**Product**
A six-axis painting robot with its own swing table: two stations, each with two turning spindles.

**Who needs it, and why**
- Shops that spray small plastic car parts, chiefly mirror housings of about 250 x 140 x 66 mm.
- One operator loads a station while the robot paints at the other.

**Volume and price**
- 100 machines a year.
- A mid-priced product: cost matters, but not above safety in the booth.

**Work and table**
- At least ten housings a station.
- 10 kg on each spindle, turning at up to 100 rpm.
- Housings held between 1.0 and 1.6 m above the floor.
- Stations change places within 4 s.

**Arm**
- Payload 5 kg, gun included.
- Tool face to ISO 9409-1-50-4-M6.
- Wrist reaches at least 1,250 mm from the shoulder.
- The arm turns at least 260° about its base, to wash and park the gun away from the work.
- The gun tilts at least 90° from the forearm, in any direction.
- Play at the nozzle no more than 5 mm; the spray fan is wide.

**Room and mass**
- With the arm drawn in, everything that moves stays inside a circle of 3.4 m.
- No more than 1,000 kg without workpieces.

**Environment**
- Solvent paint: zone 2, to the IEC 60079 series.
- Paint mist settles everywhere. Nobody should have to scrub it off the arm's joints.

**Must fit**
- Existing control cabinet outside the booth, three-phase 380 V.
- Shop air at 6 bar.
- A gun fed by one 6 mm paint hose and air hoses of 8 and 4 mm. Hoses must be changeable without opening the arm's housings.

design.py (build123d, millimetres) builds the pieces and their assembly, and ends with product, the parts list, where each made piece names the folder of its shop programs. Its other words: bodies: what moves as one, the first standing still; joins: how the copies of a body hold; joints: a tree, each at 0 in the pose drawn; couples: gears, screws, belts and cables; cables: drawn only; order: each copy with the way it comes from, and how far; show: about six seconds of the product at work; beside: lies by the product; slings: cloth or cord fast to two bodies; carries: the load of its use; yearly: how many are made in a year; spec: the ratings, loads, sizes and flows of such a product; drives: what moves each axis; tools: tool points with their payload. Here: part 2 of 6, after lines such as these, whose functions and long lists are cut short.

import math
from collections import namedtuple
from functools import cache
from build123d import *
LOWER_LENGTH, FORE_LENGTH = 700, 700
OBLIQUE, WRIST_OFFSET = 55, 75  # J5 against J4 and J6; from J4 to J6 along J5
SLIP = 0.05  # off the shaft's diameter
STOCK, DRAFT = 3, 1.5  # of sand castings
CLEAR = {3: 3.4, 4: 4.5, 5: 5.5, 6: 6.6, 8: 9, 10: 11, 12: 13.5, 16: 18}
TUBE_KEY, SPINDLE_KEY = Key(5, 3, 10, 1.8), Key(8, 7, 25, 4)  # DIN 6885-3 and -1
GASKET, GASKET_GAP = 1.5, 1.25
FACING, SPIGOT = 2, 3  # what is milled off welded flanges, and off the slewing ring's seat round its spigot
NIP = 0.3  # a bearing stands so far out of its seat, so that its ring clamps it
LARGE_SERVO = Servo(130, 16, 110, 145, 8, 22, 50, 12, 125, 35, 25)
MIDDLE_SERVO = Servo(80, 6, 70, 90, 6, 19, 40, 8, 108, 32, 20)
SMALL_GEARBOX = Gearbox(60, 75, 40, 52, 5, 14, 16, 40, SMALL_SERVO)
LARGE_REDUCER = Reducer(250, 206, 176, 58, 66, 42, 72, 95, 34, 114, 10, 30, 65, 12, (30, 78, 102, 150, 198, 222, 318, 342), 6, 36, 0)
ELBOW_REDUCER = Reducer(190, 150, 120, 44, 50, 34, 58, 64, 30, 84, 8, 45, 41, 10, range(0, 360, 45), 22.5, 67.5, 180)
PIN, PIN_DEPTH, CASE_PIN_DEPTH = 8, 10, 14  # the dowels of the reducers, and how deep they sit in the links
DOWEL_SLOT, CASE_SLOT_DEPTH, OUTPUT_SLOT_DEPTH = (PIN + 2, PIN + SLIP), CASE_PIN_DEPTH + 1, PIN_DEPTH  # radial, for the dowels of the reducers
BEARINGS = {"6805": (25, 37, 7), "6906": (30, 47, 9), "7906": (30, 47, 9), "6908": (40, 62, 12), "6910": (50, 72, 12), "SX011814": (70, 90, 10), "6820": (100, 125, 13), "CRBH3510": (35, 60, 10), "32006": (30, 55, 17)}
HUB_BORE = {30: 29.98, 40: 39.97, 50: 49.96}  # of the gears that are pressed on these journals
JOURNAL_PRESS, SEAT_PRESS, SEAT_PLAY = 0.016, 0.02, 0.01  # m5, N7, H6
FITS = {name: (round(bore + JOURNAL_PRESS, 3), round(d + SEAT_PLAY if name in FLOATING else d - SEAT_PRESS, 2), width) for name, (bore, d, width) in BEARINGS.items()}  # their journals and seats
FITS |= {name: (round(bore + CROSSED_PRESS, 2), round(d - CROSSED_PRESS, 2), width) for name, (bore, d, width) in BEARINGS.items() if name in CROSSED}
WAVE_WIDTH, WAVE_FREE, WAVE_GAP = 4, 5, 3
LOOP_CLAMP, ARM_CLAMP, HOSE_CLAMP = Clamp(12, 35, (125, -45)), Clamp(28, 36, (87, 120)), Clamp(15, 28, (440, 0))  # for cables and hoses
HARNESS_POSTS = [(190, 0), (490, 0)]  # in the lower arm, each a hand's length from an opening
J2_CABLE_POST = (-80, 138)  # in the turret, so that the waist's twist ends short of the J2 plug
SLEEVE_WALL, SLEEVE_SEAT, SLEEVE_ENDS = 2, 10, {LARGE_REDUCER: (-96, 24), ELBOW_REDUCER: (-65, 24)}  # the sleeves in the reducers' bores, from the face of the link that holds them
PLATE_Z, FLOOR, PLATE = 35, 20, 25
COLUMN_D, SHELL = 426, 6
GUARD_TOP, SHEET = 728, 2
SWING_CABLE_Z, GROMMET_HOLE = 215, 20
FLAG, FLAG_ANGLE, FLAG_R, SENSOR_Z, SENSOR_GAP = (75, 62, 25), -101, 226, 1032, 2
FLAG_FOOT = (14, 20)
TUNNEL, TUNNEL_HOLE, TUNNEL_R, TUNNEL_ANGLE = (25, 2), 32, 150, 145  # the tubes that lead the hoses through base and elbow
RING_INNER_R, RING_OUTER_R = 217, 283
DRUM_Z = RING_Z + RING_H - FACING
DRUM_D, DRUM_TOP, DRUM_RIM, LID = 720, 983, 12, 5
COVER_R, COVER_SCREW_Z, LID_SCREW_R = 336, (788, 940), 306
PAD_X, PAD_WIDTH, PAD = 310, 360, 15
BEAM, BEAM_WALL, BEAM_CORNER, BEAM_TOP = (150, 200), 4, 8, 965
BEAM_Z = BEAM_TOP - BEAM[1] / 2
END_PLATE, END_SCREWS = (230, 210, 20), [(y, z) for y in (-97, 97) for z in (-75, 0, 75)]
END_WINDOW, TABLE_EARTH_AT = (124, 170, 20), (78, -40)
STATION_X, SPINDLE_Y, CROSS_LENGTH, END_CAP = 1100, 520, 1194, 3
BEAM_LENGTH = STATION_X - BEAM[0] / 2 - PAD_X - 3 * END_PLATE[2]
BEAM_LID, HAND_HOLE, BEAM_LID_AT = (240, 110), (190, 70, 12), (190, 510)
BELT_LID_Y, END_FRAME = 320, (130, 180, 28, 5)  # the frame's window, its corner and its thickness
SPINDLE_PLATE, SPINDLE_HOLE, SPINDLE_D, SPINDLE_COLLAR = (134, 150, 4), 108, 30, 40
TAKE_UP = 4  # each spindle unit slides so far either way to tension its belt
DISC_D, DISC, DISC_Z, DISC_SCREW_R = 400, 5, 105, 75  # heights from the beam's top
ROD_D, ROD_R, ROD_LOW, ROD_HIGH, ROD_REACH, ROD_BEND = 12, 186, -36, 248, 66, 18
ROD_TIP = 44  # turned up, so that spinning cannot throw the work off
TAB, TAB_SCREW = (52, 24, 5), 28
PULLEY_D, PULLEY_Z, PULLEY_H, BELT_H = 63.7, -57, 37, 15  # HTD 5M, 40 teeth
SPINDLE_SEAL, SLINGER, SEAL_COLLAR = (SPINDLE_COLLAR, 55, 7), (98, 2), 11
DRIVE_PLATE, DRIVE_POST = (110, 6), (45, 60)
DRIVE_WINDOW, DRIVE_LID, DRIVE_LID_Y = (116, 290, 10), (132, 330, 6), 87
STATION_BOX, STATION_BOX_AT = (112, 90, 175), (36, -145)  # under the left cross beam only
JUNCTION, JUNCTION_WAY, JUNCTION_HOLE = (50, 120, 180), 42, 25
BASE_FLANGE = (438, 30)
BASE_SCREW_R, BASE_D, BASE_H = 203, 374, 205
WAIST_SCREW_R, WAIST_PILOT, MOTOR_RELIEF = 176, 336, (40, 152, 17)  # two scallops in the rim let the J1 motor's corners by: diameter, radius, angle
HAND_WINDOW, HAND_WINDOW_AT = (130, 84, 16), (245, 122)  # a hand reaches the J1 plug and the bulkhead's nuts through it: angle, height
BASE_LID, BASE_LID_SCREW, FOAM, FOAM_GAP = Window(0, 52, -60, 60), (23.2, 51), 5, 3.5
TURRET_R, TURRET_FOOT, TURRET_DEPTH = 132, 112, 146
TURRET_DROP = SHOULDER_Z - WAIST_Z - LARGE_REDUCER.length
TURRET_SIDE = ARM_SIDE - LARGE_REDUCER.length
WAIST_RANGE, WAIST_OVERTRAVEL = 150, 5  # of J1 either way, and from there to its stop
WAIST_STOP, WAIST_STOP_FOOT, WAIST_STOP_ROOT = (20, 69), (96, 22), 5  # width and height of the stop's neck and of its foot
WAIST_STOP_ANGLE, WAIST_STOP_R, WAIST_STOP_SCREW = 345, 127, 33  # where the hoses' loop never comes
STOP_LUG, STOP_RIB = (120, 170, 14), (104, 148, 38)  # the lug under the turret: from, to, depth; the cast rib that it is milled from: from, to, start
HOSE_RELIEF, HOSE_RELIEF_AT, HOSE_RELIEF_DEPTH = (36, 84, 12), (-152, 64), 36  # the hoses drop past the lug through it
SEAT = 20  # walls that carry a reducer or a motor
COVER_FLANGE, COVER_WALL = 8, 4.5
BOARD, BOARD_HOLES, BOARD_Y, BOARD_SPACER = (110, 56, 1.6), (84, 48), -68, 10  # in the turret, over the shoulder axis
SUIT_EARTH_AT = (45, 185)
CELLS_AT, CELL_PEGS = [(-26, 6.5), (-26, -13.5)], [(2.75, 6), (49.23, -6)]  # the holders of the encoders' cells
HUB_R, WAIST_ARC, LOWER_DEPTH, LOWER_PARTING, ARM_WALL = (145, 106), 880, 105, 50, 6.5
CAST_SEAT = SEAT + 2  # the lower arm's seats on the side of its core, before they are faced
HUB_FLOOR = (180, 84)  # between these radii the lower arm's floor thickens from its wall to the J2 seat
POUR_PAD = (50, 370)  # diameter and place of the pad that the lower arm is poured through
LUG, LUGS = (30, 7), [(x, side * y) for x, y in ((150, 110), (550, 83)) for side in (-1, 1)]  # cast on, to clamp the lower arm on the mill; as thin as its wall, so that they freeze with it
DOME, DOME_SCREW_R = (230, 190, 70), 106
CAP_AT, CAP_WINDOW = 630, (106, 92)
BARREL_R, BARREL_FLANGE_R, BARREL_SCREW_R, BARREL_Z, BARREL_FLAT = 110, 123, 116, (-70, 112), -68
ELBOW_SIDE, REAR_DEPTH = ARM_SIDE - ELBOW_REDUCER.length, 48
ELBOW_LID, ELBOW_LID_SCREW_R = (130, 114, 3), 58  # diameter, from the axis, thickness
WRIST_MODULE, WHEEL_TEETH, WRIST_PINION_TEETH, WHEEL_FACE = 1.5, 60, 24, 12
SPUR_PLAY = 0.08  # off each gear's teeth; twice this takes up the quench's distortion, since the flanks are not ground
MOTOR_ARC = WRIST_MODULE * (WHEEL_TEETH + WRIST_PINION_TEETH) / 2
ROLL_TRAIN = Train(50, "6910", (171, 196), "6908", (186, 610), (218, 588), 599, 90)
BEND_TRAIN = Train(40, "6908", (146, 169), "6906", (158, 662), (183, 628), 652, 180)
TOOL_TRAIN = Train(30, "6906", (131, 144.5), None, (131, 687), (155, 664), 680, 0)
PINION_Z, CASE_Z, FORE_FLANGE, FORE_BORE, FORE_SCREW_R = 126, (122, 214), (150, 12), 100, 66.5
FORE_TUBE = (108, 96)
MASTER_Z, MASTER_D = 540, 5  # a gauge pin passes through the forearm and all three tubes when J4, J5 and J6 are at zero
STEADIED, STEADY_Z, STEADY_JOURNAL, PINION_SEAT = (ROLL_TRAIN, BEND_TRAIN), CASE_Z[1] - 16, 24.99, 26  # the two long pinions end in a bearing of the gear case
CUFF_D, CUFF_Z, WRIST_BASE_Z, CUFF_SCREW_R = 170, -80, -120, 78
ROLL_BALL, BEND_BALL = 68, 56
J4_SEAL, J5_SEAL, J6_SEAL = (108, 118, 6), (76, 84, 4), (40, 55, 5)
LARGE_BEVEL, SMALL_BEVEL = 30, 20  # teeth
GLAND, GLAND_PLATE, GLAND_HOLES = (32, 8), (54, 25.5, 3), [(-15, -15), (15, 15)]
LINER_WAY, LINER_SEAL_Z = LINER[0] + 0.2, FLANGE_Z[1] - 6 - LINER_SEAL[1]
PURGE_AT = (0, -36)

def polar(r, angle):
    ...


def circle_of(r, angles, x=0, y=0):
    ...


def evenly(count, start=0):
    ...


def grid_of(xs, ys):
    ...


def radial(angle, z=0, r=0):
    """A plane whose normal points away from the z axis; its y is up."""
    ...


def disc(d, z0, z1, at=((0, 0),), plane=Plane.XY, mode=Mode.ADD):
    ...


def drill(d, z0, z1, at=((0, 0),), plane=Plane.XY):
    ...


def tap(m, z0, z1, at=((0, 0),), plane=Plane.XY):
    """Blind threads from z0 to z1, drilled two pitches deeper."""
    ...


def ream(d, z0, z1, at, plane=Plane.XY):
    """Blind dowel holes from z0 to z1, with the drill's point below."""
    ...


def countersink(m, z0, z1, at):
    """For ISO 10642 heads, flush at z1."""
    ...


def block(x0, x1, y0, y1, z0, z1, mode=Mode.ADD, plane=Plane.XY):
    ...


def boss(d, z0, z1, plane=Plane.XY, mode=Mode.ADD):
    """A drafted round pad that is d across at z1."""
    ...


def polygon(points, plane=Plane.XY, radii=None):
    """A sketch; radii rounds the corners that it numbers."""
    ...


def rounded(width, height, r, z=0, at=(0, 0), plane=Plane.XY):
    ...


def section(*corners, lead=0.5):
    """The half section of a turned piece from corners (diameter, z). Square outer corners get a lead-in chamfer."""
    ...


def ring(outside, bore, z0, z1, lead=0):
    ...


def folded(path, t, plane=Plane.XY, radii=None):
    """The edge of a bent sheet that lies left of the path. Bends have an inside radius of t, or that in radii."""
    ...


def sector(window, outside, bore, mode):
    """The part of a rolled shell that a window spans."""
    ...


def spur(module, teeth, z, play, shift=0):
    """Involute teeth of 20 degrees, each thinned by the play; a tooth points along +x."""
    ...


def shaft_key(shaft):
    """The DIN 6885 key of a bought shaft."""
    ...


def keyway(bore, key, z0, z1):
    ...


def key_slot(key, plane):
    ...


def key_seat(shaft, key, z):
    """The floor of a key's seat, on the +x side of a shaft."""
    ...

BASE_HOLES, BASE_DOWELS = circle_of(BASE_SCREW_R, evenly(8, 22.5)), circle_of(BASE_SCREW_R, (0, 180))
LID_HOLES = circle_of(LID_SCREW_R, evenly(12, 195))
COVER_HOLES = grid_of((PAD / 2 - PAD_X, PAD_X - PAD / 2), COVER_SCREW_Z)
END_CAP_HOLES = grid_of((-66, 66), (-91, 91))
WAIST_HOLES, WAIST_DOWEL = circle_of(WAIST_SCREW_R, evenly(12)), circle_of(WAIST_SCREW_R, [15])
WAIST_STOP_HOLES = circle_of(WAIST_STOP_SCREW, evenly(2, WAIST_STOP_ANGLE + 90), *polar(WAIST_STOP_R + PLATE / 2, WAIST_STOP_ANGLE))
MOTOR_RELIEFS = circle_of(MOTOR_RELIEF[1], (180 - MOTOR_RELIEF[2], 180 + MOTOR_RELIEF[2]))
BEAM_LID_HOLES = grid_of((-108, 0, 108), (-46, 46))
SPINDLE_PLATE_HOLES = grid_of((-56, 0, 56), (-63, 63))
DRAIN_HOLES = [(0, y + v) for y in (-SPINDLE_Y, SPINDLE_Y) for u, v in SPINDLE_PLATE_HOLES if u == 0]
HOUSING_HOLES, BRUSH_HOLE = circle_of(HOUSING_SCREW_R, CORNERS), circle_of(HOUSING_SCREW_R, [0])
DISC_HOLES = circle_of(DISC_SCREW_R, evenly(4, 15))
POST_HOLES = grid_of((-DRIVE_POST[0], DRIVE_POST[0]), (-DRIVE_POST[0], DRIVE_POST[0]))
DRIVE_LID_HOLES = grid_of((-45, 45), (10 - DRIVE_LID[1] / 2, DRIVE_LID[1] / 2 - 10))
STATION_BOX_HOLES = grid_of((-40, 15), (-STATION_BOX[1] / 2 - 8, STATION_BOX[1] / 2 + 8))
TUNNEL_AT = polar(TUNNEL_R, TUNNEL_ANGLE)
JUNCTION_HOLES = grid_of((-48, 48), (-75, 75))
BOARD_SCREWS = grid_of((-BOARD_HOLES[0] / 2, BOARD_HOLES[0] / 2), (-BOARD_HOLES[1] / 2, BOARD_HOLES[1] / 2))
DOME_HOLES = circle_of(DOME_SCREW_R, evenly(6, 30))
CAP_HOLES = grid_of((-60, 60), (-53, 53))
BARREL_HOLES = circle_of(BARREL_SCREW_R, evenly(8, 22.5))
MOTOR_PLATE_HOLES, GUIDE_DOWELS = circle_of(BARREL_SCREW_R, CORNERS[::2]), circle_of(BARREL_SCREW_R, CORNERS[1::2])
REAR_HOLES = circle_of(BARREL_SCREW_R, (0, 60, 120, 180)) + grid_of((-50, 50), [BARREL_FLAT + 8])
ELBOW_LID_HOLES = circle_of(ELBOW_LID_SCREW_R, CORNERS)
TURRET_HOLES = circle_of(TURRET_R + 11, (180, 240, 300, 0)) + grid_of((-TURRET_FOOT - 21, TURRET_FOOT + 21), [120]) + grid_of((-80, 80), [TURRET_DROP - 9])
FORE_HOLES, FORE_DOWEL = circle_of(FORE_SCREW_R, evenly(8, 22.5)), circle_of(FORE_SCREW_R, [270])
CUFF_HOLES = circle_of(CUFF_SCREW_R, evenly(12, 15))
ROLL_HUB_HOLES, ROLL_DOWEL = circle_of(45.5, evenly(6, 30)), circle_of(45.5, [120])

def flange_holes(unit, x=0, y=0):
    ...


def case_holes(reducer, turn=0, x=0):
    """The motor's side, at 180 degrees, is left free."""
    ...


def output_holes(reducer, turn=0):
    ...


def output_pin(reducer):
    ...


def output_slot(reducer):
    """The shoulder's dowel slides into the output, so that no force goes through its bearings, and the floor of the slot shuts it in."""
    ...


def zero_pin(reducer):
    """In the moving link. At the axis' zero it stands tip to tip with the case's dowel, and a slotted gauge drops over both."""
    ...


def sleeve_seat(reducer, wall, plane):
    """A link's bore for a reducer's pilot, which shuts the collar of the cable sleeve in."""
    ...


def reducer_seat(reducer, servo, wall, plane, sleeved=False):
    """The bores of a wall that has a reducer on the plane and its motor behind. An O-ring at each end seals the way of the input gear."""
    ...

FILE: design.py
@cache
def make_drum_pad():
    """Lies on its inner face; y is up from the beam's middle."""
    with BuildPart() as part:
        block(-PAD_WIDTH / 2, PAD_WIDTH / 2, DRUM_Z + PLATE - BEAM_Z, DRUM_TOP - BEAM_Z, 0, PAD)
        extrude(rounded(*END_WINDOW), PAD, mode=Mode.SUBTRACT)
        drill(12, 0, PAD, END_SCREWS)
        drill(6, 0, PAD, [LOOP_CLAMP.at, TABLE_EARTH_AT])
        for side in (-1, 1):
            tap(6, side * PAD_WIDTH / 2, side * (PAD_WIDTH / 2 - 13), [(z - BEAM_Z, PAD / 2) for z in COVER_SCREW_Z], Plane.YZ)
    return part.part


def make_drum_rim():
    with BuildPart() as part:
        revolve(ring(DRUM_D, 2 * RING_OUTER_R + 30, 0, DRUM_RIM))
        drill(5, 0, DRUM_RIM, LID_HOLES)
    return part.part


@cache
def make_drum_lid():
    """One half."""
    with BuildPart() as part:
        revolve(ring(DRUM_D, COLUMN_D + 8, 0, LID))
        block(-DRUM_D, DRUM_D, -DRUM_D, -0.5, 0, LID, Mode.INTERSECT)
        countersink(5, 0, LID, LID_HOLES[:6])
    return part.part


def make_sensor_flag():
    (width, height, t), (toe, step) = FLAG, FLAG_FOOT
    with BuildPart() as part:
        extrude(polygon([(-width / 2, 0), (width / 2 + toe, 0), (width / 2 + toe, step), (width / 2, step), (width / 2, height - 20), (width / 2 - 16, height), (16 - width / 2, height), (-width / 2, height - 20)]), t)
    return part.part


@cache
def make_drum_cover():
    """Rolled, with a tab at each end that is screwed to the edge of a pad."""
    cos, sin = polar(1, 55)
    edge = PAD_WIDTH / 2
    knee = (COVER_R - edge * cos) / sin
    path = [(PAD_X, -edge), (knee, -edge), (0, -COVER_R / cos), (-knee, -edge), (-PAD_X, -edge)]
    with BuildPart() as part:
        extrude(folded(path, SHEET, Plane.XY.offset(DRUM_Z + PLATE + 1), {2: COVER_R}), DRUM_TOP - DRUM_Z - PLATE - 2)
        drill(CLEAR[6], edge, edge + SHEET, COVER_HOLES, Plane.XZ)
    return part.part


def hollow_section(length, plane):
    extrude(rounded(*BEAM, BEAM_CORNER, plane=plane), length)
    extrude(rounded(BEAM[0] - 2 * BEAM_WALL, BEAM[1] - 2 * BEAM_WALL, BEAM_CORNER - BEAM_WALL, plane=plane), length, mode=Mode.SUBTRACT)


def hand_hole(plane):
    extrude(rounded(*HAND_HOLE, plane=plane), -BEAM_WALL, mode=Mode.SUBTRACT)
    drill(4, 0, -BEAM_WALL, BEAM_LID_HOLES, plane)


@cache
def make_main_beam():
    top = BEAM[1] / 2
    with BuildPart() as part:
        hollow_section(BEAM_LENGTH, Plane.YZ)
        for x in BEAM_LID_AT:
            hand_hole(Plane(Pos(x, 0, top)))
    return part.part


@cache
def make_beam_lid():
    with BuildPart() as part:
        extrude(rounded(*BEAM_LID, 4), SHEET)
        drill(CLEAR[4], 0, SHEET, BEAM_LID_HOLES)
    return part.part


def end_plate(hole):
    with BuildPart() as part:
        extrude(rounded(*END_PLATE[:2], 4), END_PLATE[2])
        extrude(rounded(*END_WINDOW), END_PLATE[2], mode=Mode.SUBTRACT)
        drill(hole, 0, END_PLATE[2], END_SCREWS)
    return part.part


@cache
def make_beam_flange():
    return end_plate(CLEAR[12])


@cache
def make_cross_beam_pad():
    return end_plate(12)


@cache
def make_cross_beam():
    """Along y; +x is the side away from the drum."""
    top, side = BEAM[1] / 2, BEAM[0] / 2
    with BuildPart() as part:
        hollow_section(CROSS_LENGTH, Plane.XZ.offset(-CROSS_LENGTH / 2))
        for y in (-SPINDLE_Y, SPINDLE_Y):
            drill(SPINDLE_HOLE, top, top - BEAM_WALL, [(0, y)])
            drill(4, top, top - BEAM_WALL, [(u, y + v) for u, v in SPINDLE_PLATE_HOLES])
        for y in (-BELT_LID_Y, BELT_LID_Y):
            hand_hole(Plane(Pos(0, y, top) * Rot(0, 0, 90)))
        drill(CLEAR[6], top, top - BEAM_WALL, POST_HOLES)
        extrude(rounded(*DRIVE_WINDOW, -top, (0, DRIVE_LID_Y)), BEAM_WALL, mode=Mode.SUBTRACT)
        drill(4, -top, BEAM_WALL - top, [(x, DRIVE_LID_Y + y) for x, y in DRIVE_LID_HOLES] + [(STATION_BOX_AT[0] + x, STATION_BOX_AT[1] + y) for x, y in STATION_BOX_HOLES])
        drill(CLEAR[5], -top, BEAM_WALL - top, DRAIN_HOLES)
        drill(GROMMET_HOLE, -side, 0, [(JUNCTION_WAY, 5)], Plane.YZ)
        drill(JUNCTION_HOLE, 0, side, [(JUNCTION_WAY, 0)], Plane.YZ)
        drill(4, side, side - BEAM_WALL, JUNCTION_HOLES, Plane.YZ)
    return part.part


@cache
def make_end_cap():
    with BuildPart() as part:
        extrude(rounded(*BEAM, BEAM_CORNER), END_CAP)
        drill(CLEAR[4], 0, END_CAP, END_CAP_HOLES)
    return part.part


@cache
def make_end_frame():
    """Welded into the mouth of a cross beam, for the screws of its cap."""
    *window, t = END_FRAME
    with BuildPart() as part:
        extrude(rounded(*[side - 2 * BEAM_WALL - 0.2 for side in BEAM], BEAM_CORNER - BEAM_WALL), t)
        extrude(rounded(*window), t, mode=Mode.SUBTRACT)
        drill(4, 0, t, END_CAP_HOLES)
    return part.part


@cache
def make_drive_plate():
    side, t = DRIVE_PLATE
    with BuildPart() as part:
        extrude(rounded(side, side, 10), t)
        drill(SMALL_GEARBOX.pilot + 0.5, 0, t)
        drill(CLEAR[5], 0, t, flange_holes(SMALL_GEARBOX))
        drill(CLEAR[6], 0, t, POST_HOLES)
    return part.part


@cache
def make_drive_lid():
    with BuildPart() as part:
        extrude(rounded(*DRIVE_LID), SHEET)
        drill(CLEAR[4], 0, SHEET, DRIVE_LID_HOLES)
    return part.part


# Spindle units; z is from the beam's top
SLINGER_TOP = PULLEY_Z + PULLEY_H + SLINGER[1]
UPPER_BEARING_Z, LOWER_BEARING_Z, HOUSING_LOW, HOUSING_TOP, HUB_Z = 19, SLINGER_TOP + SEAL_COLLAR, SLINGER_TOP + 2, 45, 49
HOUSING_D = 102
GREASE_WAYS = [radial(a, (LOWER_BEARING_Z + BEARINGS["32006"][2] + UPPER_BEARING_Z) / 2, HOUSING_D / 2) for a in (90, 270)]  # between the bearings: a nipple, and a plug that lets spent grease out


@cache
def make_spindle_plate():
    width, length, t = SPINDLE_PLATE
    with BuildPart() as part:
        extrude(rounded(width, length, 4), t)
        drill(72.5, 0, t)
        drill(CLEAR[6], 0, t, HOUSING_HOLES + BRUSH_HOLE)
        with BuildSketch():
            with Locations(*SPINDLE_PLATE_HOLES):
                SlotCenterToCenter(2 * TAKE_UP, CLEAR[4], rotation=90)
        extrude(amount=t, mode=Mode.SUBTRACT)
    return part.part


@cache
def make_spindle_housing():
    _, seat, width = FITS["32006"]
    low, foot = HOUSING_LOW, SPINDLE_PLATE[2]
    with BuildPart() as part:
        revolve(section((seat, low), (72, low), (72, foot), (HOUSING_D, foot), (HOUSING_D, 30), (HOUSING_D - 8, 34), (66, 34), (66, HOUSING_TOP), (seat, HOUSING_TOP), (seat, UPPER_BEARING_Z),
                        (48, UPPER_BEARING_Z), (48, LOWER_BEARING_Z + width), (seat, LOWER_BEARING_Z + width)))
        tap(6, foot, foot + 15, HOUSING_HOLES + BRUSH_HOLE)
        for plane in GREASE_WAYS:
            tap(6, 0, -7, plane=plane)
            drill(5, 0, -30, plane=plane)
    return part.part


SPINDLE_KEY_Z = (PULLEY_Z + PULLEY_H / 2, HUB_Z + 24)


@cache
def make_spindle():
    """Its collar is the hardened and ground track of the upper seal."""
    low, collar, top, d = PULLEY_Z + 1, UPPER_BEARING_Z + FITS["32006"][2], DISC_Z - 2, SPINDLE_D
    with BuildPart() as part:
        revolve(section((0, low), (d + JOURNAL_PRESS, low), (d + JOURNAL_PRESS, collar), (SPINDLE_COLLAR, collar), (SPINDLE_COLLAR, HUB_Z), (d - SLIP, HUB_Z), (d - SLIP, top), (0, top)))
        for z in SPINDLE_KEY_Z:
            extrude(key_slot(SPINDLE_KEY, key_seat(d, SPINDLE_KEY, z)), SPINDLE_KEY.height, mode=Mode.SUBTRACT)
        tap(10, low, low + 20)
    return part.part


@cache
def make_bearing_spacer():
    """Faced to the length that sets the rollers' play; the pulley screw clamps through it."""
    with BuildPart() as part:
        revolve(ring(37, SPINDLE_D + 0.2, LOWER_BEARING_Z + FITS["32006"][2], UPPER_BEARING_Z, lead=0.3))
    return part.part


@cache
def make_seal_collar():
    """The hardened and ground track of the lower seal."""
    with BuildPart() as part:
        revolve(ring(SPINDLE_COLLAR, SPINDLE_D + SLIP, SLINGER_TOP, LOWER_BEARING_Z, lead=0.5))
    return part.part


@cache
def make_slinger():
    """Keeps any drip off the belts, and is the dry track of the earth brush."""
    with BuildPart() as part:
        revolve(ring(SLINGER[0], SPINDLE_D + 0.3, 0, SLINGER[1]))
    return part.part


@cache
def make_pulley_washer():
    with BuildPart() as part:
        revolve(ring(42, CLEAR[10], 0, 5))
    return part.part


@cache
def make_disc_hub():
    with BuildPart() as part:
        revolve(section((SPINDLE_D, HUB_Z), (70, HUB_Z), (70, DISC_Z - 12), (168, DISC_Z - 12), (168, DISC_Z), (SPINDLE_D, DISC_Z)))
        keyway(SPINDLE_D, SPINDLE_KEY, HUB_Z, DISC_Z)
        drill(6, DISC_Z - 12, DISC_Z, DISC_HOLES)
        drill(8, 0, 35, plane=radial(90, SPINDLE_KEY_Z[1]))
    return part.part


@cache
def make_disc():
    with BuildPart() as part:
        disc(DISC_D, 0, DISC)
        drill(CLEAR[6], 0, DISC, DISC_HOLES)
        drill(ROD_D + 0.5, 0, DISC, circle_of(ROD_R, evenly(6)))
        drill(5, 0, DISC, circle_of(ROD_R - TAB_SCREW, evenly(6)))
    return part.part


@cache
def make_rod():
    """Threaded M12 below the disc; z is from the disc's top."""
    with BuildPart() as part:
        with BuildLine(Plane.XZ):
            FilletPolyline((0, ROD_LOW), (0, ROD_HIGH), (ROD_REACH, ROD_HIGH), (ROD_REACH, ROD_HIGH + ROD_TIP), radius=ROD_BEND)
        with BuildSketch(Plane.XY.offset(ROD_LOW)):
            Circle(ROD_D / 2)
        sweep()
    return part.part


@cache
def make_rod_tab():
    length, width, t = TAB
    with BuildPart() as part:
        extrude(rounded(length, width, 6, at=(-TAB_SCREW / 2, 0)), t)
        drill(ROD_D + 0.2, 0, t)
        drill(CLEAR[5], 0, t, [(-TAB_SCREW, 0)])
    return part.part


# ======== Arm. Each casting is given as it leaves the sand, then as machined

BASE_WALL = [(BASE_D / 2 + 1, BASE_FLANGE[1] + 1), (BASE_D / 2 - 2.5, BASE_H + STOCK)]  # its drafted outside: radius, height
BASE_LEAN = (BASE_WALL[0][0] - BASE_WALL[1][0]) / (BASE_WALL[1][1] - BASE_WALL[0][1])
BASE_LID_R = BASE_WALL[0][0] - BASE_LEAN * (HAND_WINDOW_AT[1] - BASE_WALL[0][1]) + FOAM_GAP
BASE_LID_AT = Rot(0, 0, HAND_WINDOW_AT[0]) * Pos(BASE_LID_R, 0, HAND_WINDOW_AT[1]) * Rot(0, -math.degrees(BASE_LEAN), 0) * Pos(-BASE_LID_R, 0)
BASE_LID_PLANES = [radial(a * BASE_LID_SCREW[0], b * BASE_LID_SCREW[1], BASE_LID_R) for a in (-1, 0, 1) for b in (-1, 0, 1) if a or b]


@cache
def base_shell():
    (flange, t), r, top = BASE_FLANGE, BASE_D / 2, BASE_H + STOCK
    outline = [(r - 7, -STOCK), (flange / 2 + 0.5, -STOCK), (flange / 2 - 0.5, t + 1), *BASE_WALL, (WAIST_PILOT / 2 - STOCK, top),
               (WAIST_PILOT / 2 - STOCK + 0.5, BASE_H - 20), (r - 10.5, BASE_H - 30)]
    with BuildPart() as part:
        revolve(polygon(outline, Plane.XZ, {2: 4, 3: 4}))
    return part.part


@cache
def base_casting():
    with BuildPart() as part:
        add(base_shell())
        extrude(rounded(*HAND_WINDOW, plane=radial(*HAND_WINDOW_AT)), BASE_D, mode=Mode.SUBTRACT)
    return part.part


def make_base():
    t = BASE_FLANGE[1]
    with BuildPart() as part:
        add(base_casting())
        disc(BASE_FLANGE[0] + 10, 0, BASE_H, mode=Mode.INTERSECT)
        drill(WAIST_PILOT, BASE_H - 26, BASE_H)
        drill(MOTOR_RELIEF[0], BASE_H - 26, BASE_H, MOTOR_RELIEFS)
        drill(CLEAR[16], 0, t, BASE_HOLES)
        drill(26, t, t + 8, BASE_HOLES)
        drill(10.05, 0, t + 2, BASE_DOWELS)
        tap(8, BASE_H, BASE_H - 17, WAIST_HOLES)
        ream(PIN, BASE_H, BASE_H - PIN_DEPTH, WAIST_DOWEL)
        for plane in BASE_LID_PLANES:
            drill(5, 0, -15, plane=Plane(BASE_LID_AT * plane.location))
    return part.part


def base_lid_layer(r, t):
    sector(BASE_LID, 2 * (r + t), 2 * r, Mode.ADD)
    for plane in BASE_LID_PLANES:
        drill(CLEAR[5], -FOAM, FOAM, plane=plane)


def make_base_lid():
    with BuildPart() as part:
        base_lid_layer(BASE_LID_R, SHEET)
    return part.part


def make_base_gasket():
    """Foam, at its free thickness, since it seals on the casting's skin."""
    with BuildPart() as part:
        base_lid_layer(BASE_LID_R - (FOAM + FOAM_GAP) / 2, FOAM)
        extrude(rounded(*HAND_WINDOW, plane=radial(0)), BASE_D, mode=Mode.SUBTRACT)
    return part.part


def make_waist_plate():
    reducer, servo = LARGE_REDUCER, LARGE_SERVO
    with BuildPart() as part:
        disc(BASE_D, 0, PLATE)
        disc(WAIST_PILOT - 2 * SLIP, -3, 0)
        reducer_seat(reducer, servo, PLATE + 3, Plane.XY.offset(PLATE))
        drill(TUNNEL_HOLE, -3, PLATE, [TUNNEL_AT])
        drill(PIN + SLIP, 0, PLATE, WAIST_DOWEL)
        drill(CLEAR[reducer.case_screw], -3, PLATE, case_holes(reducer))
        drill(CLEAR[8], 0, PLATE, WAIST_HOLES)
        drill(12, -3, PLATE, WAIST_STOP_HOLES)
    return part.part


def make_waist_stop():
    """The turret's lug meets it past either end of J1. It holds the drive's torque; in a crash its neck bends, and it is then replaced."""
    (neck, height), (length, foot) = WAIST_STOP, WAIST_STOP_FOOT
    half = [(length / 2, 0), (length / 2, foot), (neck / 2, foot), (neck / 2, height)]
    with BuildPart() as part:
        extrude(polygon(half + [(-x, y) for x, y in half[::-1]], radii=dict.fromkeys((2, 5), WAIST_STOP_ROOT)), PLATE)
        drill(CLEAR[12], 0, -foot, grid_of((-WAIST_STOP_SCREW, WAIST_STOP_SCREW), [PLATE / 2]), Plane.XZ)
    return part.part


def turret_outline(grow, foot, z):
    """Round about the shoulder axis, narrowing to the foot at +y."""
    r, half = TURRET_R + grow, TURRET_FOOT + grow
    touch = math.degrees(math.atan2(foot, half) - math.acos(r / math.hypot(half, foot)))
    x, y = polar(r, touch)
    with BuildSketch(Plane.XY.offset(z)) as sketch:
        with BuildLine():
            ThreePointArc((-x, y), (0, -r), (x, y))
            Polyline((x, y), (half, foot), (-half, foot), (-x, y))
        make_face()
        fillet(sketch.vertices().group_by(Axis.Y)[-1], 22 + grow / 2)
    return sketch.sketch


TURRET_SOLE = Plane((0, TURRET_DROP, TURRET_SIDE), x_dir=(1, 0, 0), z_dir=(0, -1, 0))
TURRET_SEAT = Plane((0, 0, 0), x_dir=(0, -1, 0), z_dir=(0, 0, -1))
TURRET_CLAMPS = [Plane((-119, 190, 110), x_dir=(0, -1, 0), z_dir=(-1, 0, 0)), radial(290, 60, TURRET_R + 2)]  # for the hoses, at the foot and on top
BOARD_POSTS = [(x, BOARD_Y + y) for x, y in BOARD_SCREWS]


@cache
def turret_casting():
    """A tub along the shoulder axis, z = 0 at the reducer's seat."""
    rim, foot = TURRET_DEPTH + STOCK, TURRET_DROP + STOCK
    (near, far, start), tip = STOP_RIB, foot + STOP_LUG[2]
    rib = [(20 - near, TURRET_DROP), (-near, tip), (-far, tip), (-far, TURRET_DROP - 4), (2 - TURRET_FOOT, TURRET_DROP - 32)]
    with BuildPart() as room:
        loft([turret_outline(-8, foot - 28, SEAT + 2), turret_outline(-4, foot - 24, rim)])
        fillet(room.edges().group_by(Axis.Z)[0], 8)
    with BuildPart() as part:
        loft([turret_outline(0, foot - 0.5, -STOCK), turret_outline(3.6, foot + 2, rim - 20), turret_outline(18, foot + 2.2, rim - 14), turret_outline(18.5, foot + 2.6, TURRET_DEPTH),
              turret_outline(18.3, foot + 2.4, rim)], ruled=True)
        extrude(polygon(rib, Plane.XY.offset(start)), rim - start, taper=-DRAFT)
        add(room.part, mode=Mode.SUBTRACT)
    return part.part


def stop_lug():
    """Its outline on the turret's sole. Each flank meets the waist stop squarely."""
    cos, sin = polar(1, 180 - WAIST_RANGE - WAIST_OVERTRAVEL)
    half = [(x, (x * sin - WAIST_STOP[0] / 2) / cos) for x in STOP_LUG[:2]]
    return polygon(half + [(x, -y) for x, y in half[::-1]], Plane.XY.rotated((0, 0, WAIST_STOP_ANGLE - 180)))

def make_turret():
    reducer, servo, lug = LARGE_REDUCER, LARGE_SERVO, stop_lug()
    with BuildPart() as part:
        add(turret_casting())
        block(-200, 200, -200, TURRET_DROP + STOP_LUG[2], 0, TURRET_DEPTH, Mode.INTERSECT)
        with BuildSketch(TURRET_SOLE):
            Rectangle(400, 400)
            add(lug, mode=Mode.SUBTRACT)
        extrude(amount=-STOP_LUG[2], mode=Mode.SUBTRACT)
        extrude(rounded(*HOSE_RELIEF, -STOP_LUG[2], HOSE_RELIEF_AT, TURRET_SOLE), HOSE_RELIEF_DEPTH, mode=Mode.SUBTRACT)
        extrude(rounded(servo.frame + 6, servo.frame + 6, 12, SEAT, (0, reducer.offset)), 3, mode=Mode.SUBTRACT)
        reducer_seat(reducer, servo, SEAT, TURRET_SEAT)
        drill(12, SEAT, SEAT + 3, BOARD_POSTS)
        tap(3, SEAT, SEAT - 6, BOARD_POSTS)
        tap(5, 0, 10, [SUIT_EARTH_AT])
        drill(6, 0, SEAT + 2, [ARM_CLAMP.at, J2_CABLE_POST])
        drill(reducer.case_screw, 0, SEAT + 4, case_holes(reducer, -90))
        drill(5, TURRET_DEPTH, TURRET_DEPTH - 18, TURRET_HOLES[:-2])
        tap(5, TURRET_DEPTH, TURRET_DEPTH - 13, TURRET_HOLES[-2:])
        sleeve_seat(reducer, 28, TURRET_SOLE)
        tap(reducer.output_screw, 0, 25, output_holes(reducer), TURRET_SOLE)
        ream(PIN, 0, PIN_DEPTH, output_pin(reducer) + zero_pin(reducer), TURRET_SOLE)
        for plane in TURRET_CLAMPS:
            drill(6, 2, -12, plane=plane)
    return part.part


def make_interface_board():
    with BuildPart() as part:
        block(-BOARD[0] / 2, BOARD[0] / 2, -BOARD[1] / 2, BOARD[1] / 2, 0, BOARD[2])
        drill(3.2, 0, BOARD[2], BOARD_SCREWS)
        drill(2.64, 0, BOARD[2], [(x + u, y + v) for x, y in CELLS_AT for u, v in CELL_PEGS])
    return part.part


def cast_cover(flange, wall, room, depth, edge):
    """A domed lid: the outlines of its flange, its wall and its room; z = 0 at the gasket."""
    with BuildPart() as hollow:
        extrude(room, depth + STOCK - COVER_WALL, taper=2 * DRAFT)
        fillet(hollow.edges().group_by(Axis.Z)[-1], edge - COVER_WALL)
    with BuildPart() as part:
        extrude(wall, depth + STOCK, taper=2 * DRAFT)
        fillet(part.edges().group_by(Axis.Z)[-1], edge)
        extrude(flange, STOCK + COVER_FLANGE + 1, taper=DRAFT)
        add(hollow.part, mode=Mode.SUBTRACT)
    return part.part


def machined_cover(casting, holes):
    with BuildPart() as part:
        add(casting)
        split(bisect_by=Plane.XY)
        drill(CLEAR[5], 0, COVER_FLANGE, holes)
        drill(9.5, COVER_FLANGE, COVER_FLANGE + 2, holes)
    return part.part


def turret_cover_casting():
    foot = TURRET_DROP
    return cast_cover(turret_outline(18.5, foot, -STOCK), turret_outline(4.5, foot - 15, -STOCK), turret_outline(4.5 - COVER_WALL, foot - 15 - COVER_WALL, -STOCK), 68, 18)


def make_turret_cover():
    return machined_cover(turret_cover_casting(), TURRET_HOLES)


def lower_outline(inset, z):
    """Two hubs, joined by a hollow arc on each side."""
    big, small, waist = HUB_R[0] - inset, HUB_R[1] - inset, WAIST_ARC + inset
    x = ((waist + big) ** 2 - (waist + small) ** 2 + LOWER_LENGTH**2) / (2 * LOWER_LENGTH)
    centre, elbow = Vector(x, math.sqrt((waist + big) ** 2 - x * x)), Vector(LOWER_LENGTH, 0)
    a, b = centre.normalized() * big, elbow + (centre - elbow).normalized() * small
    with BuildSketch(Plane.XY.offset(z)) as sketch:
        with BuildLine():
            ThreePointArc(a, (-big, 0), (a.X, -a.Y))
            ThreePointArc((a.X, -a.Y), (x, waist - centre.Y), (b.X, -b.Y))
            ThreePointArc((b.X, -b.Y), (LOWER_LENGTH + small, 0), b)
            ThreePointArc(b, (x, centre.Y - waist), a)
        make_face()
    return sketch.sketch


def lower_body(inset):
    with BuildPart() as part:
        extrude(lower_outline(inset, LOWER_PARTING), LOWER_PARTING - STOCK - inset, taper=2 * DRAFT)
        fillet(part.edges().group_by(Axis.Z)[-1], 24 - inset)
        mirror(about=Plane.XY.offset(LOWER_PARTING))
    return part.part


ELBOW_END = Plane((LOWER_LENGTH, 0, 0), x_dir=(1, 0, 0), z_dir=(0, 0, 1))
ELBOW_FACE = Plane((LOWER_LENGTH, 0, 0), x_dir=(1, 0, 0), z_dir=(0, 0, -1))
LOWER_PADS = {"pouring": (POUR_PAD[0], (POUR_PAD[1], 0)), "clamp": (30, HOSE_CLAMP.at), "inner post": (22, HARNESS_POSTS[0]), "outer post": (22, HARNESS_POSTS[1]), "zero pin": (22, *zero_pin(LARGE_REDUCER))}


@cache
def lower_core(prints=0):
    """The room in the lower arm, with its two openings."""
    top = LOWER_DEPTH + STOCK + prints
    with BuildPart() as part:
        add(lower_body(ARM_WALL))
        with Locations((0, 0, STOCK + ARM_WALL)):
            Cone(*HUB_FLOOR, SEAT + 1 - STOCK - ARM_WALL, align=(Align.CENTER, Align.CENTER, Align.MIN), mode=Mode.SUBTRACT)
        boss(20, 0, SEAT + 1, Plane.XY.shift_origin((*LOWER_PADS["zero pin"][1], 0)), Mode.SUBTRACT)
        boss(2 * LARGE_REDUCER.output_r + 34, 0, CAST_SEAT, mode=Mode.SUBTRACT)
        boss(ELBOW_REDUCER.d + 10, 0, CAST_SEAT, ELBOW_END, Mode.SUBTRACT)
        boss(MIDDLE_SERVO.circle + 22, 0, CAST_SEAT, ELBOW_END.shift_origin((LOWER_LENGTH - ELBOW_REDUCER.offset, 0, 0)), Mode.SUBTRACT)
        boss(DOME[1] - 8 - 2 * prints * math.tan(math.radians(2 * DRAFT)), LOWER_PARTING, top)
        extrude(rounded(CAP_WINDOW[0] + 2, CAP_WINDOW[1] + 2, 14, 70, (CAP_AT, 0)), top - 70, taper=DRAFT)
    return part.part


@cache
def lower_pattern():
    top = LOWER_DEPTH + STOCK
    with BuildPart() as part:
        add(lower_body(0))
        boss(LARGE_REDUCER.output + 4, 10, -STOCK)
        boss(ELBOW_REDUCER.d + 2, 30, -STOCK, ELBOW_END)
        for d, at in LOWER_PADS.values():
            boss(d, 8, -STOCK, Plane.XY.shift_origin((*at, 0)))
        boss(DOME[0], 85, top)
        for at in LUGS:
            for side in (-1, 1):
                boss(LUG[0], LOWER_PARTING, LOWER_PARTING + side * LUG[1] / 2, Plane.XY.shift_origin((*at, 0)))
        extrude(rounded(CAP_WINDOW[0] + 33, CAP_WINDOW[1] + 33, 11, LOWER_PARTING, (CAP_AT, 0)), top - LOWER_PARTING, taper=DRAFT)
    return part.part


def make_lower_arm():
    """Along x from the shoulder; z = 0 at both joint faces."""
    servo, motor = MIDDLE_SERVO, LOWER_LENGTH - ELBOW_REDUCER.offset
    with BuildPart() as part:
        add(lower_pattern())
        add(lower_core(), mode=Mode.SUBTRACT)
        block(-200, LOWER_LENGTH + 200, -200, 200, 0, LOWER_DEPTH, Mode.INTERSECT)
        sleeve_seat(LARGE_REDUCER, CAST_SEAT, Plane.XY)
        sleeve_seat(ELBOW_REDUCER, CAST_SEAT, ELBOW_END)
        drill(CLEAR[12], 0, SEAT, output_holes(LARGE_REDUCER))
        drill(25, SEAT, CAST_SEAT, output_holes(LARGE_REDUCER))
        extrude(rounded(servo.frame + 4, servo.frame + 4, 11, SEAT, (motor, 0)), CAST_SEAT - SEAT, mode=Mode.SUBTRACT)
        reducer_seat(ELBOW_REDUCER, servo, SEAT, ELBOW_FACE, sleeved=True)
        extrude(output_slot(LARGE_REDUCER), OUTPUT_SLOT_DEPTH, mode=Mode.SUBTRACT)
        ream(PIN, 0, PIN_DEPTH, zero_pin(LARGE_REDUCER))
        drill(6, 0, SEAT, [HOSE_CLAMP.at, *HARNESS_POSTS])
        drill(CLEAR[5], 0, LOWER_DEPTH, LUGS)
        drill(ELBOW_REDUCER.case_screw, 0, CAST_SEAT, case_holes(ELBOW_REDUCER), ELBOW_END)
        tap(5, LOWER_DEPTH, LOWER_DEPTH - 10, DOME_HOLES)
        tap(5, LOWER_DEPTH, LOWER_DEPTH - 9, [(CAP_AT + x, y) for x, y in CAP_HOLES])
    return part.part


@cache
def make_cable_sleeve(reducer):
    """It turns freely in a reducer's bore, and keeps the cables off the steel and off the gap between case and output."""
    (z0, z1), d, collar = SLEEVE_ENDS[reducer], reducer.bore - 1, reducer.pilot - 0.4
    bore, low, high = d - 2 * SLEEVE_WALL, SPIGOT + 0.1, SLEEVE_SEAT - 0.1
    with BuildPart() as part:
        revolve(section((bore, z0), (d, z0), (d, low), (collar, low), (collar, high), (d, high), (d, z1), (bore, z1), lead=0.7))
    return part.part


DOME_EDGE, DOME_ROOT = 50, 4


def make_shoulder_dome():
    """Spun; it closes the opening through which the J2 screws and the harness are reached."""
    flange, d, height = DOME
    with BuildPart() as part:
        revolve(folded([(0, height), (d / 2 - 12, height), (d / 2 - 2, 0), (flange / 2, 0)], SHEET, Plane.XZ, {1: DOME_EDGE, 2: DOME_ROOT}))
        drill(CLEAR[5], 0, SHEET, DOME_HOLES)
    return part.part


def motor_cap_casting():
    length, width = CAP_WINDOW
    return cast_cover(rounded(length + 30, width + 30, 9, -STOCK), rounded(length + 9, width + 9, 22, -STOCK), rounded(length, width, 22 - COVER_WALL, -STOCK), 81, 16)


def make_motor_cap():
    return machined_cover(motor_cap_casting(), CAP_HOLES)


ELBOW_SEAT = Plane((0, -ELBOW_SIDE, 0), x_dir=(1, 0, 0), z_dir=(0, 1, 0))
ELBOW_HATCH = ELBOW_SEAT.offset(ELBOW_SIDE + ELBOW_LID[1])
ELBOW_FLAT = ELBOW_SEAT.offset(ELBOW_SIDE + BARREL_FLAT)


def drafted_ends(stock):
    """Trims the barrel to its length and stock, with draft from the parting at y = 0."""
    rear, front = BARREL_Z[0] - stock, BARREL_Z[1] + stock
    extrude(polygon([(-130, rear), (0, rear - 2.6), (130, rear), (130, front), (0, front + 2.6), (-130, front)], Plane.YZ), 200, both=True, mode=Mode.INTERSECT)


@cache
def elbow_core(prints=25):
    with BuildPart() as part:
        disc(2 * (BARREL_R - ARM_WALL), -300, 300)
        drafted_ends(prints)
        block(-200, 200, SEAT + 1 - ELBOW_SIDE, 100, -300, 300, Mode.INTERSECT)
    return part.part


@cache
def elbow_pattern():
    rear, front = BARREL_Z
    r, flange = BARREL_R, BARREL_FLANGE_R
    with BuildPart() as part:
        revolve(polygon([(0, rear - 9), (flange, rear - 9), (flange, rear + 11), (r, rear + 13), (r, front - 15), (flange, front - 13), (flange, front + 9), (0, front + 9)], Plane.XZ, {3: 3, 4: 3}))
        drafted_ends(2)
        extrude(polygon([(BARREL_FLAT, rear - 20), (BARREL_FLAT, front - 15), (-flange - 5, front - 13), (-flange - 5, rear - 20)], Plane.YZ), 200, both=True, mode=Mode.SUBTRACT)
        boss(ELBOW_REDUCER.output + 2, 10, -STOCK, ELBOW_SEAT)
        boss(ELBOW_LID[0], -35, STOCK, ELBOW_HATCH)
    return part.part


MOTOR_PLATE_PILOT = 2 * BARREL_R - 4


def make_elbow_housing():
    """Along the forearm's axis z; the elbow's axis is y."""
    rear, front = BARREL_Z
    with BuildPart() as part:
        add(elbow_pattern())
        add(elbow_core(), mode=Mode.SUBTRACT)
        block(-200, 200, -200, 200, rear, front, Mode.INTERSECT)
        drill(ELBOW_REDUCER.output + 10, -STOCK, 0, plane=ELBOW_SEAT)
        block(-100, 100, -75, 75, 0, 20, Mode.SUBTRACT, ELBOW_HATCH)
        drill(MOTOR_PLATE_PILOT, front - 3, front)
        drill(6, front - 17, front, BARREL_HOLES)
        drill(6 + SLIP, front - 17, front, GUIDE_DOWELS)
        drill(5, rear, rear + 14, REAR_HOLES[:-2])
        tap(5, rear, rear + 13, REAR_HOLES[-2:])
        drill(ELBOW_REDUCER.pilot, 0, SEAT + 2, plane=ELBOW_SEAT)
        drill(CLEAR[10], 0, SEAT, output_holes(ELBOW_REDUCER), ELBOW_SEAT)
        drill(21, SEAT, SEAT + 2, output_holes(ELBOW_REDUCER), ELBOW_SEAT)
        ream(PIN, 0, PIN_DEPTH, output_pin(ELBOW_REDUCER), ELBOW_SEAT)
        ream(PIN, 0, PIN_DEPTH, zero_pin(ELBOW_REDUCER), ELBOW_FLAT)
        drill(104, 0, -26, plane=ELBOW_HATCH)
        tap(5, 0, -10, ELBOW_LID_HOLES, ELBOW_HATCH)
    return part.part


def make_elbow_lid():
    with BuildPart() as part:
        disc(ELBOW_LID[0], 0, ELBOW_LID[2])
        drill(CLEAR[5], 0, ELBOW_LID[2], ELBOW_LID_HOLES)
    return part.part


def rear_outline(inset, z):
    with BuildSketch(Plane.XY.offset(z)) as sketch:
        r, flat = BARREL_FLANGE_R - inset, BARREL_FLAT + inset
        x = math.sqrt(r * r - flat * flat)
        with BuildLine():
            ThreePointArc((x, flat), (0, r), (-x, flat))
            Line((-x, flat), (x, flat))
        make_face()
        fillet(sketch.vertices(), 38 - inset if inset else 10)
    return sketch.sketch


def rear_cover_casting():
    return cast_cover(rear_outline(0, -STOCK), rear_outline(13, -STOCK), rear_outline(13 + COVER_WALL, -STOCK), REAR_DEPTH, 20)


def make_rear_cover():
    with BuildPart() as part:
        add(machined_cover(rear_cover_casting(), REAR_HOLES))
        drill(TUNNEL_HOLE, 0, REAR_DEPTH)
    return part.part


def gasket(outside, inside, holes):
    with BuildPart() as part:
        extrude(outside, GASKET)
        extrude(inside, GASKET, mode=Mode.SUBTRACT)
        drill(CLEAR[5], 0, GASKET, holes)
    return part.part


def round_outline(d):
    with BuildSketch() as sketch:
        Circle(d / 2)
    return sketch.sketch


def make_turret_gasket():
    return gasket(turret_outline(18, TURRET_DROP - 1, 0), turret_outline(1, TURRET_DROP - 19, 0), TURRET_HOLES)


def make_dome_gasket():
    return gasket(round_outline(DOME[0]), round_outline(DOME[1] + 4), DOME_HOLES)


def make_cap_gasket():
    return gasket(rounded(CAP_WINDOW[0] + 30, CAP_WINDOW[1] + 30, 9), rounded(*CAP_WINDOW, 14), CAP_HOLES)


def make_rear_gasket():
    return gasket(rear_outline(0, 0), rear_outline(17, 0), REAR_HOLES)


def make_elbow_lid_gasket():
    return gasket(round_outline(ELBOW_LID[0]), round_outline(103), ELBOW_LID_HOLES)


# ======== Forearm: three nested tubes, each with a wheel at its rear
# Each tube is located at the wrist, and its rear bearing floats on a wave spring. The springs draw the two inner tubes back against the floors
# of their front seats, the way that the bevels push them too, so that no tube's length counts in a bevel's mesh.

TRAINS, GLAND_Z = (ROLL_TRAIN, BEND_TRAIN, TOOL_TRAIN), BARREL_Z[1] - 2
CASE_NIPPLE, MASTER_PORT = radial(315, 165, 94), radial(0, MASTER_Z, FORE_TUBE[0] / 2)
TUBE_ZEROS = {ROLL_TRAIN: 0, BEND_TRAIN: 180 / LARGE_BEVEL, TOOL_TRAIN: 0}


def make_motor_plate():
    z0, z1, pilot, floor = BARREL_Z[1], CASE_Z[0], MOTOR_PLATE_PILOT - 2 * SLIP, GLAND_Z + GLAND[1]
    with BuildPart() as part:
        revolve(section((LINER_WAY, floor), (GLAND[0], floor), (GLAND[0], z0 - 2), (pilot, z0 - 2), (pilot, z0), (2 * BARREL_FLANGE_R, z0), (2 * BARREL_FLANGE_R, z1),
                        (176 - 2 * SLIP, z1), (176 - 2 * SLIP, z1 + 2), (LINER_WAY, z1 + 2)))
        tap(4, z0 - 2, z0 + 6, GLAND_HOLES)
        drill(5, z0 - 2, z1 + 2, [PURGE_AT])
        for x, y in circle_of(MOTOR_ARC, [train.motor for train in TRAINS]):
            drill(SMALL_GEARBOX.pilot, z0 - 2, z1 + 2, [(x, y)])
            drill(CLEAR[5], z0 - 2, z1 + 2, flange_holes(SMALL_GEARBOX, x, y))
        drill(CLEAR[6], z0, z1, BARREL_HOLES)
        drill(5, z0, z1, MOTOR_PLATE_HOLES)
        drill(6, z0, z1, GUIDE_DOWELS)
    return part.part


def make_gland_plate():
    d, bore, t = GLAND_PLATE
    with BuildPart() as part:
        revolve(ring(d, bore, 0, t))
        drill(CLEAR[4], 0, t, GLAND_HOLES)
    return part.part


def make_gear_case():
    (z0, z1), pinions = CASE_Z, circle_of(MOTOR_ARC, [train.motor for train in STEADIED])
    _, seat, width = FITS["6910"]
    with BuildPart() as part:
        revolve(section((176, z0), (2 * BARREL_FLANGE_R, z0), (2 * BARREL_FLANGE_R, z0 + 10), (188, z0 + 10), (188, z1 - 16), (156, z1), (FORE_BORE - 2 * SLIP, z1), (FORE_BORE - 2 * SLIP, z1 + 4),
                        (seat, z1 + 4), (seat, z1 + 4 - width - WAVE_GAP), (65, z1 + 4 - width - WAVE_GAP), (65, z1 - 16), (176, z1 - 16)))
        drill(CLEAR[6], z0, z0 + 10, BARREL_HOLES)
        drill(CLEAR[5], z0, z0 + 10, MOTOR_PLATE_HOLES)
        drill(6 + SLIP, z0, z0 + 10, GUIDE_DOWELS)
        ream(4, z1, z1 - 8, FORE_DOWEL)
        drill(6, 1, -7, plane=CASE_NIPPLE)
        drill(8, z1 - 16, z1, FORE_HOLES)
        drill(FITS["6805"][1], STEADY_Z, STEADY_Z + FITS["6805"][2], pinions)
        drill(32, STEADY_Z, STEADY_Z + FITS["6805"][2] + 1, pinions)
    return part.part


def make_forearm_tube():
    z0, z1, (flange, t), (d, bore) = CASE_Z[1], FORE_LENGTH + WRIST_BASE_Z, FORE_FLANGE, FORE_TUBE
    with BuildPart() as part:
        revolve(section((FORE_BORE, z0), (flange, z0), (flange, z0 + t), (d, z0 + t), (d, z1 - t), (flange, z1 - t), (flange, z1), (FORE_BORE, z1),
                        (FORE_BORE, z1 - 6), (bore, z1 - 6), (bore, z0 + 6), (FORE_BORE, z0 + 6), lead=0.3))
        drill(CLEAR[8], z0, z1, FORE_HOLES)
        drill(4 + SLIP, z0, z0 + t, FORE_DOWEL)
        drill(6, 1, -7, plane=MASTER_PORT)
    return part.part


def tube_keys(train):
    return train.tube[0] + 7, train.front_key


def drive_tube(train):
    (z0, z1), (a, b), d = train.tube, train.shoulders, train.d
    journal = d + JOURNAL_PRESS
    with BuildPart() as part:
        revolve(section((d - 6, z0), (journal, z0), (journal, a), (d + 2, a), (d + 2, b), (journal, b), (journal, z1), (d - 6, z1)))
        for z in tube_keys(train):
            extrude(key_slot(TUBE_KEY, key_seat(d, TUBE_KEY, z)), TUBE_KEY.height, mode=Mode.SUBTRACT)
        drill(MASTER_D, 0, d, plane=radial(-TUBE_ZEROS[train], MASTER_Z))
    return part.part


def make_roll_tube():
    return drive_tube(ROLL_TRAIN)


def make_bend_tube():
    return drive_tube(BEND_TRAIN)


def make_tool_tube():
    return drive_tube(TOOL_TRAIN)


def rear_bearing_z(train):
    return train.shoulders[0] - BEARINGS[train.bearing][2]


def wheel(train, teeth):
    """Keyed, and pressed on its tube until its nose meets the inner ring of the tube's bearing. A recess in its back holds the spring and bearing of the next tube inside."""
    (z0, z1), bore, tip, nose = train.wheel, HUB_BORE[train.d], WRIST_MODULE * (WHEEL_TEETH + 2), rear_bearing_z(train)
    inside = [(bore, train.tube[0])]
    if train.recess:
        seat = FITS[train.recess][1]
        inside += [(seat, train.tube[0]), (seat, z0)]
    with BuildPart() as part:
        revolve(section((tip, z0), (tip, z0 + WHEEL_FACE), (train.d + 26, z0 + WHEEL_FACE), (train.d + 26, z1), (train.d + 14, z1), (train.d + 5, nose), (bore, nose), *inside))
        if teeth:
            extrude(spur(WRIST_MODULE, WHEEL_TEETH, z0, SPUR_PLAY), nose - z0, mode=Mode.INTERSECT)
            keyway(train.d, TUBE_KEY, z0, nose)
    return part.part


def make_roll_wheel(teeth=True):
    return wheel(ROLL_TRAIN, teeth)


def make_bend_wheel(teeth=True):
    return wheel(BEND_TRAIN, teeth)


def make_tool_wheel(teeth=True):
    return wheel(TOOL_TRAIN, teeth)


def pinion_span(train):
    """The teeth from, to, and the short pinion's set screw. The long ones are shut in between the shaft's collar and their bearing."""
    z0 = train.wheel[0] - 1
    return z0, z0 + WHEEL_FACE + 2, z0 + WHEEL_FACE + 6


def pinion(train, teeth):
    z0, z1, screw = pinion_span(train)
    bore, tip, end = SMALL_GEARBOX.shaft, WRIST_MODULE * (WRIST_PINION_TEETH + 2), screw + 5
    hub = [(26, z1), (26, end), (bore, end)]
    if train in STEADIED:
        end, seat = STEADY_Z + BEARINGS["6805"][2], PINION_Z + PINION_SEAT
        hub = [(28, z1), (28, STEADY_Z), (STEADY_JOURNAL, STEADY_Z), (STEADY_JOURNAL, end), (bore + 1, end), (bore + 1, seat), (bore, seat)]
    with BuildPart() as part:
        revolve(section((bore, PINION_Z), (26, PINION_Z), (26, z0), (tip, z0), (tip, z1), *hub))
        if teeth:
            extrude(spur(WRIST_MODULE, WRIST_PINION_TEETH, PINION_Z, SPUR_PLAY), end - PINION_Z, mode=Mode.INTERSECT)
            keyway(bore, shaft_key(bore), PINION_Z, end)
        if teeth and train not in STEADIED:
            drill(4, 0, 13, plane=radial(90, screw))
    return part.part


def make_roll_pinion(teeth=True):
    return pinion(ROLL_TRAIN, teeth)


def make_bend_pinion(teeth=True):
    return pinion(BEND_TRAIN, teeth)


def make_tool_pinion(teeth=True):
    return pinion(TOOL_TRAIN, teeth)


# ======== Wrist: z = 0 where two of its axes meet

SLANT = Plane(Rot(0, OBLIQUE, 0))
SHELL_NIPPLE, ROLL_NECK = radial(0, -42, ROLL_BALL), CUFF_Z + 9


def make_wrist_base():
    _, seat, width = FITS["6820"]
    z0, z1, pilot = WRIST_BASE_Z, CUFF_Z, FORE_BORE - 2 * SLIP
    with BuildPart() as part:
        revolve(section((76, z0 - 4), (pilot, z0 - 4), (pilot, z0), (FORE_FLANGE[0], z0), (CUFF_D, z1 - 18), (CUFF_D, z1 - NIP), (seat, z1 - NIP), (seat, z1 - width), (118, z1 - width), (118, z0 + 12), (76, z0 + 12)))
        tap(8, z0, z0 + 16, FORE_HOLES)
        tap(5, z1 - NIP, z1 - 10, CUFF_HOLES)
    return part.part


def make_roll_ring():
    with BuildPart() as part:
        revolve(ring(CUFF_D + 2, J4_SEAL[1], CUFF_Z, CUFF_Z + 8, lead=0.5))
        drill(CLEAR[5], CUFF_Z, CUFF_Z + 8, CUFF_HOLES)
    return part.part


ROLL_BACK = CUFF_Z - FITS["6820"][2]


def make_roll_hub():
    """Joins the outer tube to the first shell, clamps the J4 bearing and carries the middle tube's front bearing."""
    bore, z0, seat_z = HUB_BORE[ROLL_TRAIN.d], ROLL_TRAIN.shoulders[1] - FORE_LENGTH, BEND_TRAIN.shoulders[1] - FORE_LENGTH
    _, seat, width = FITS["6908"]
    with BuildPart() as part:
        revolve(section((bore, z0), (66, z0), (66, ROLL_BACK - 8), (106, ROLL_BACK - 8), (106, ROLL_BACK), (82 - 2 * SLIP, ROLL_BACK), (82 - 2 * SLIP, seat_z + width), (seat, seat_z + width),
                        (seat, seat_z), (56, seat_z), (56, z0 + 22), (bore, z0 + 22)))
        keyway(ROLL_TRAIN.d, TUBE_KEY, z0, z0 + 22)
        drill(CLEAR[4], ROLL_BACK - 8, ROLL_BACK, ROLL_HUB_HOLES)
        drill(4 + SLIP, ROLL_BACK - 8, ROLL_BACK, ROLL_DOWEL)
    return part.part
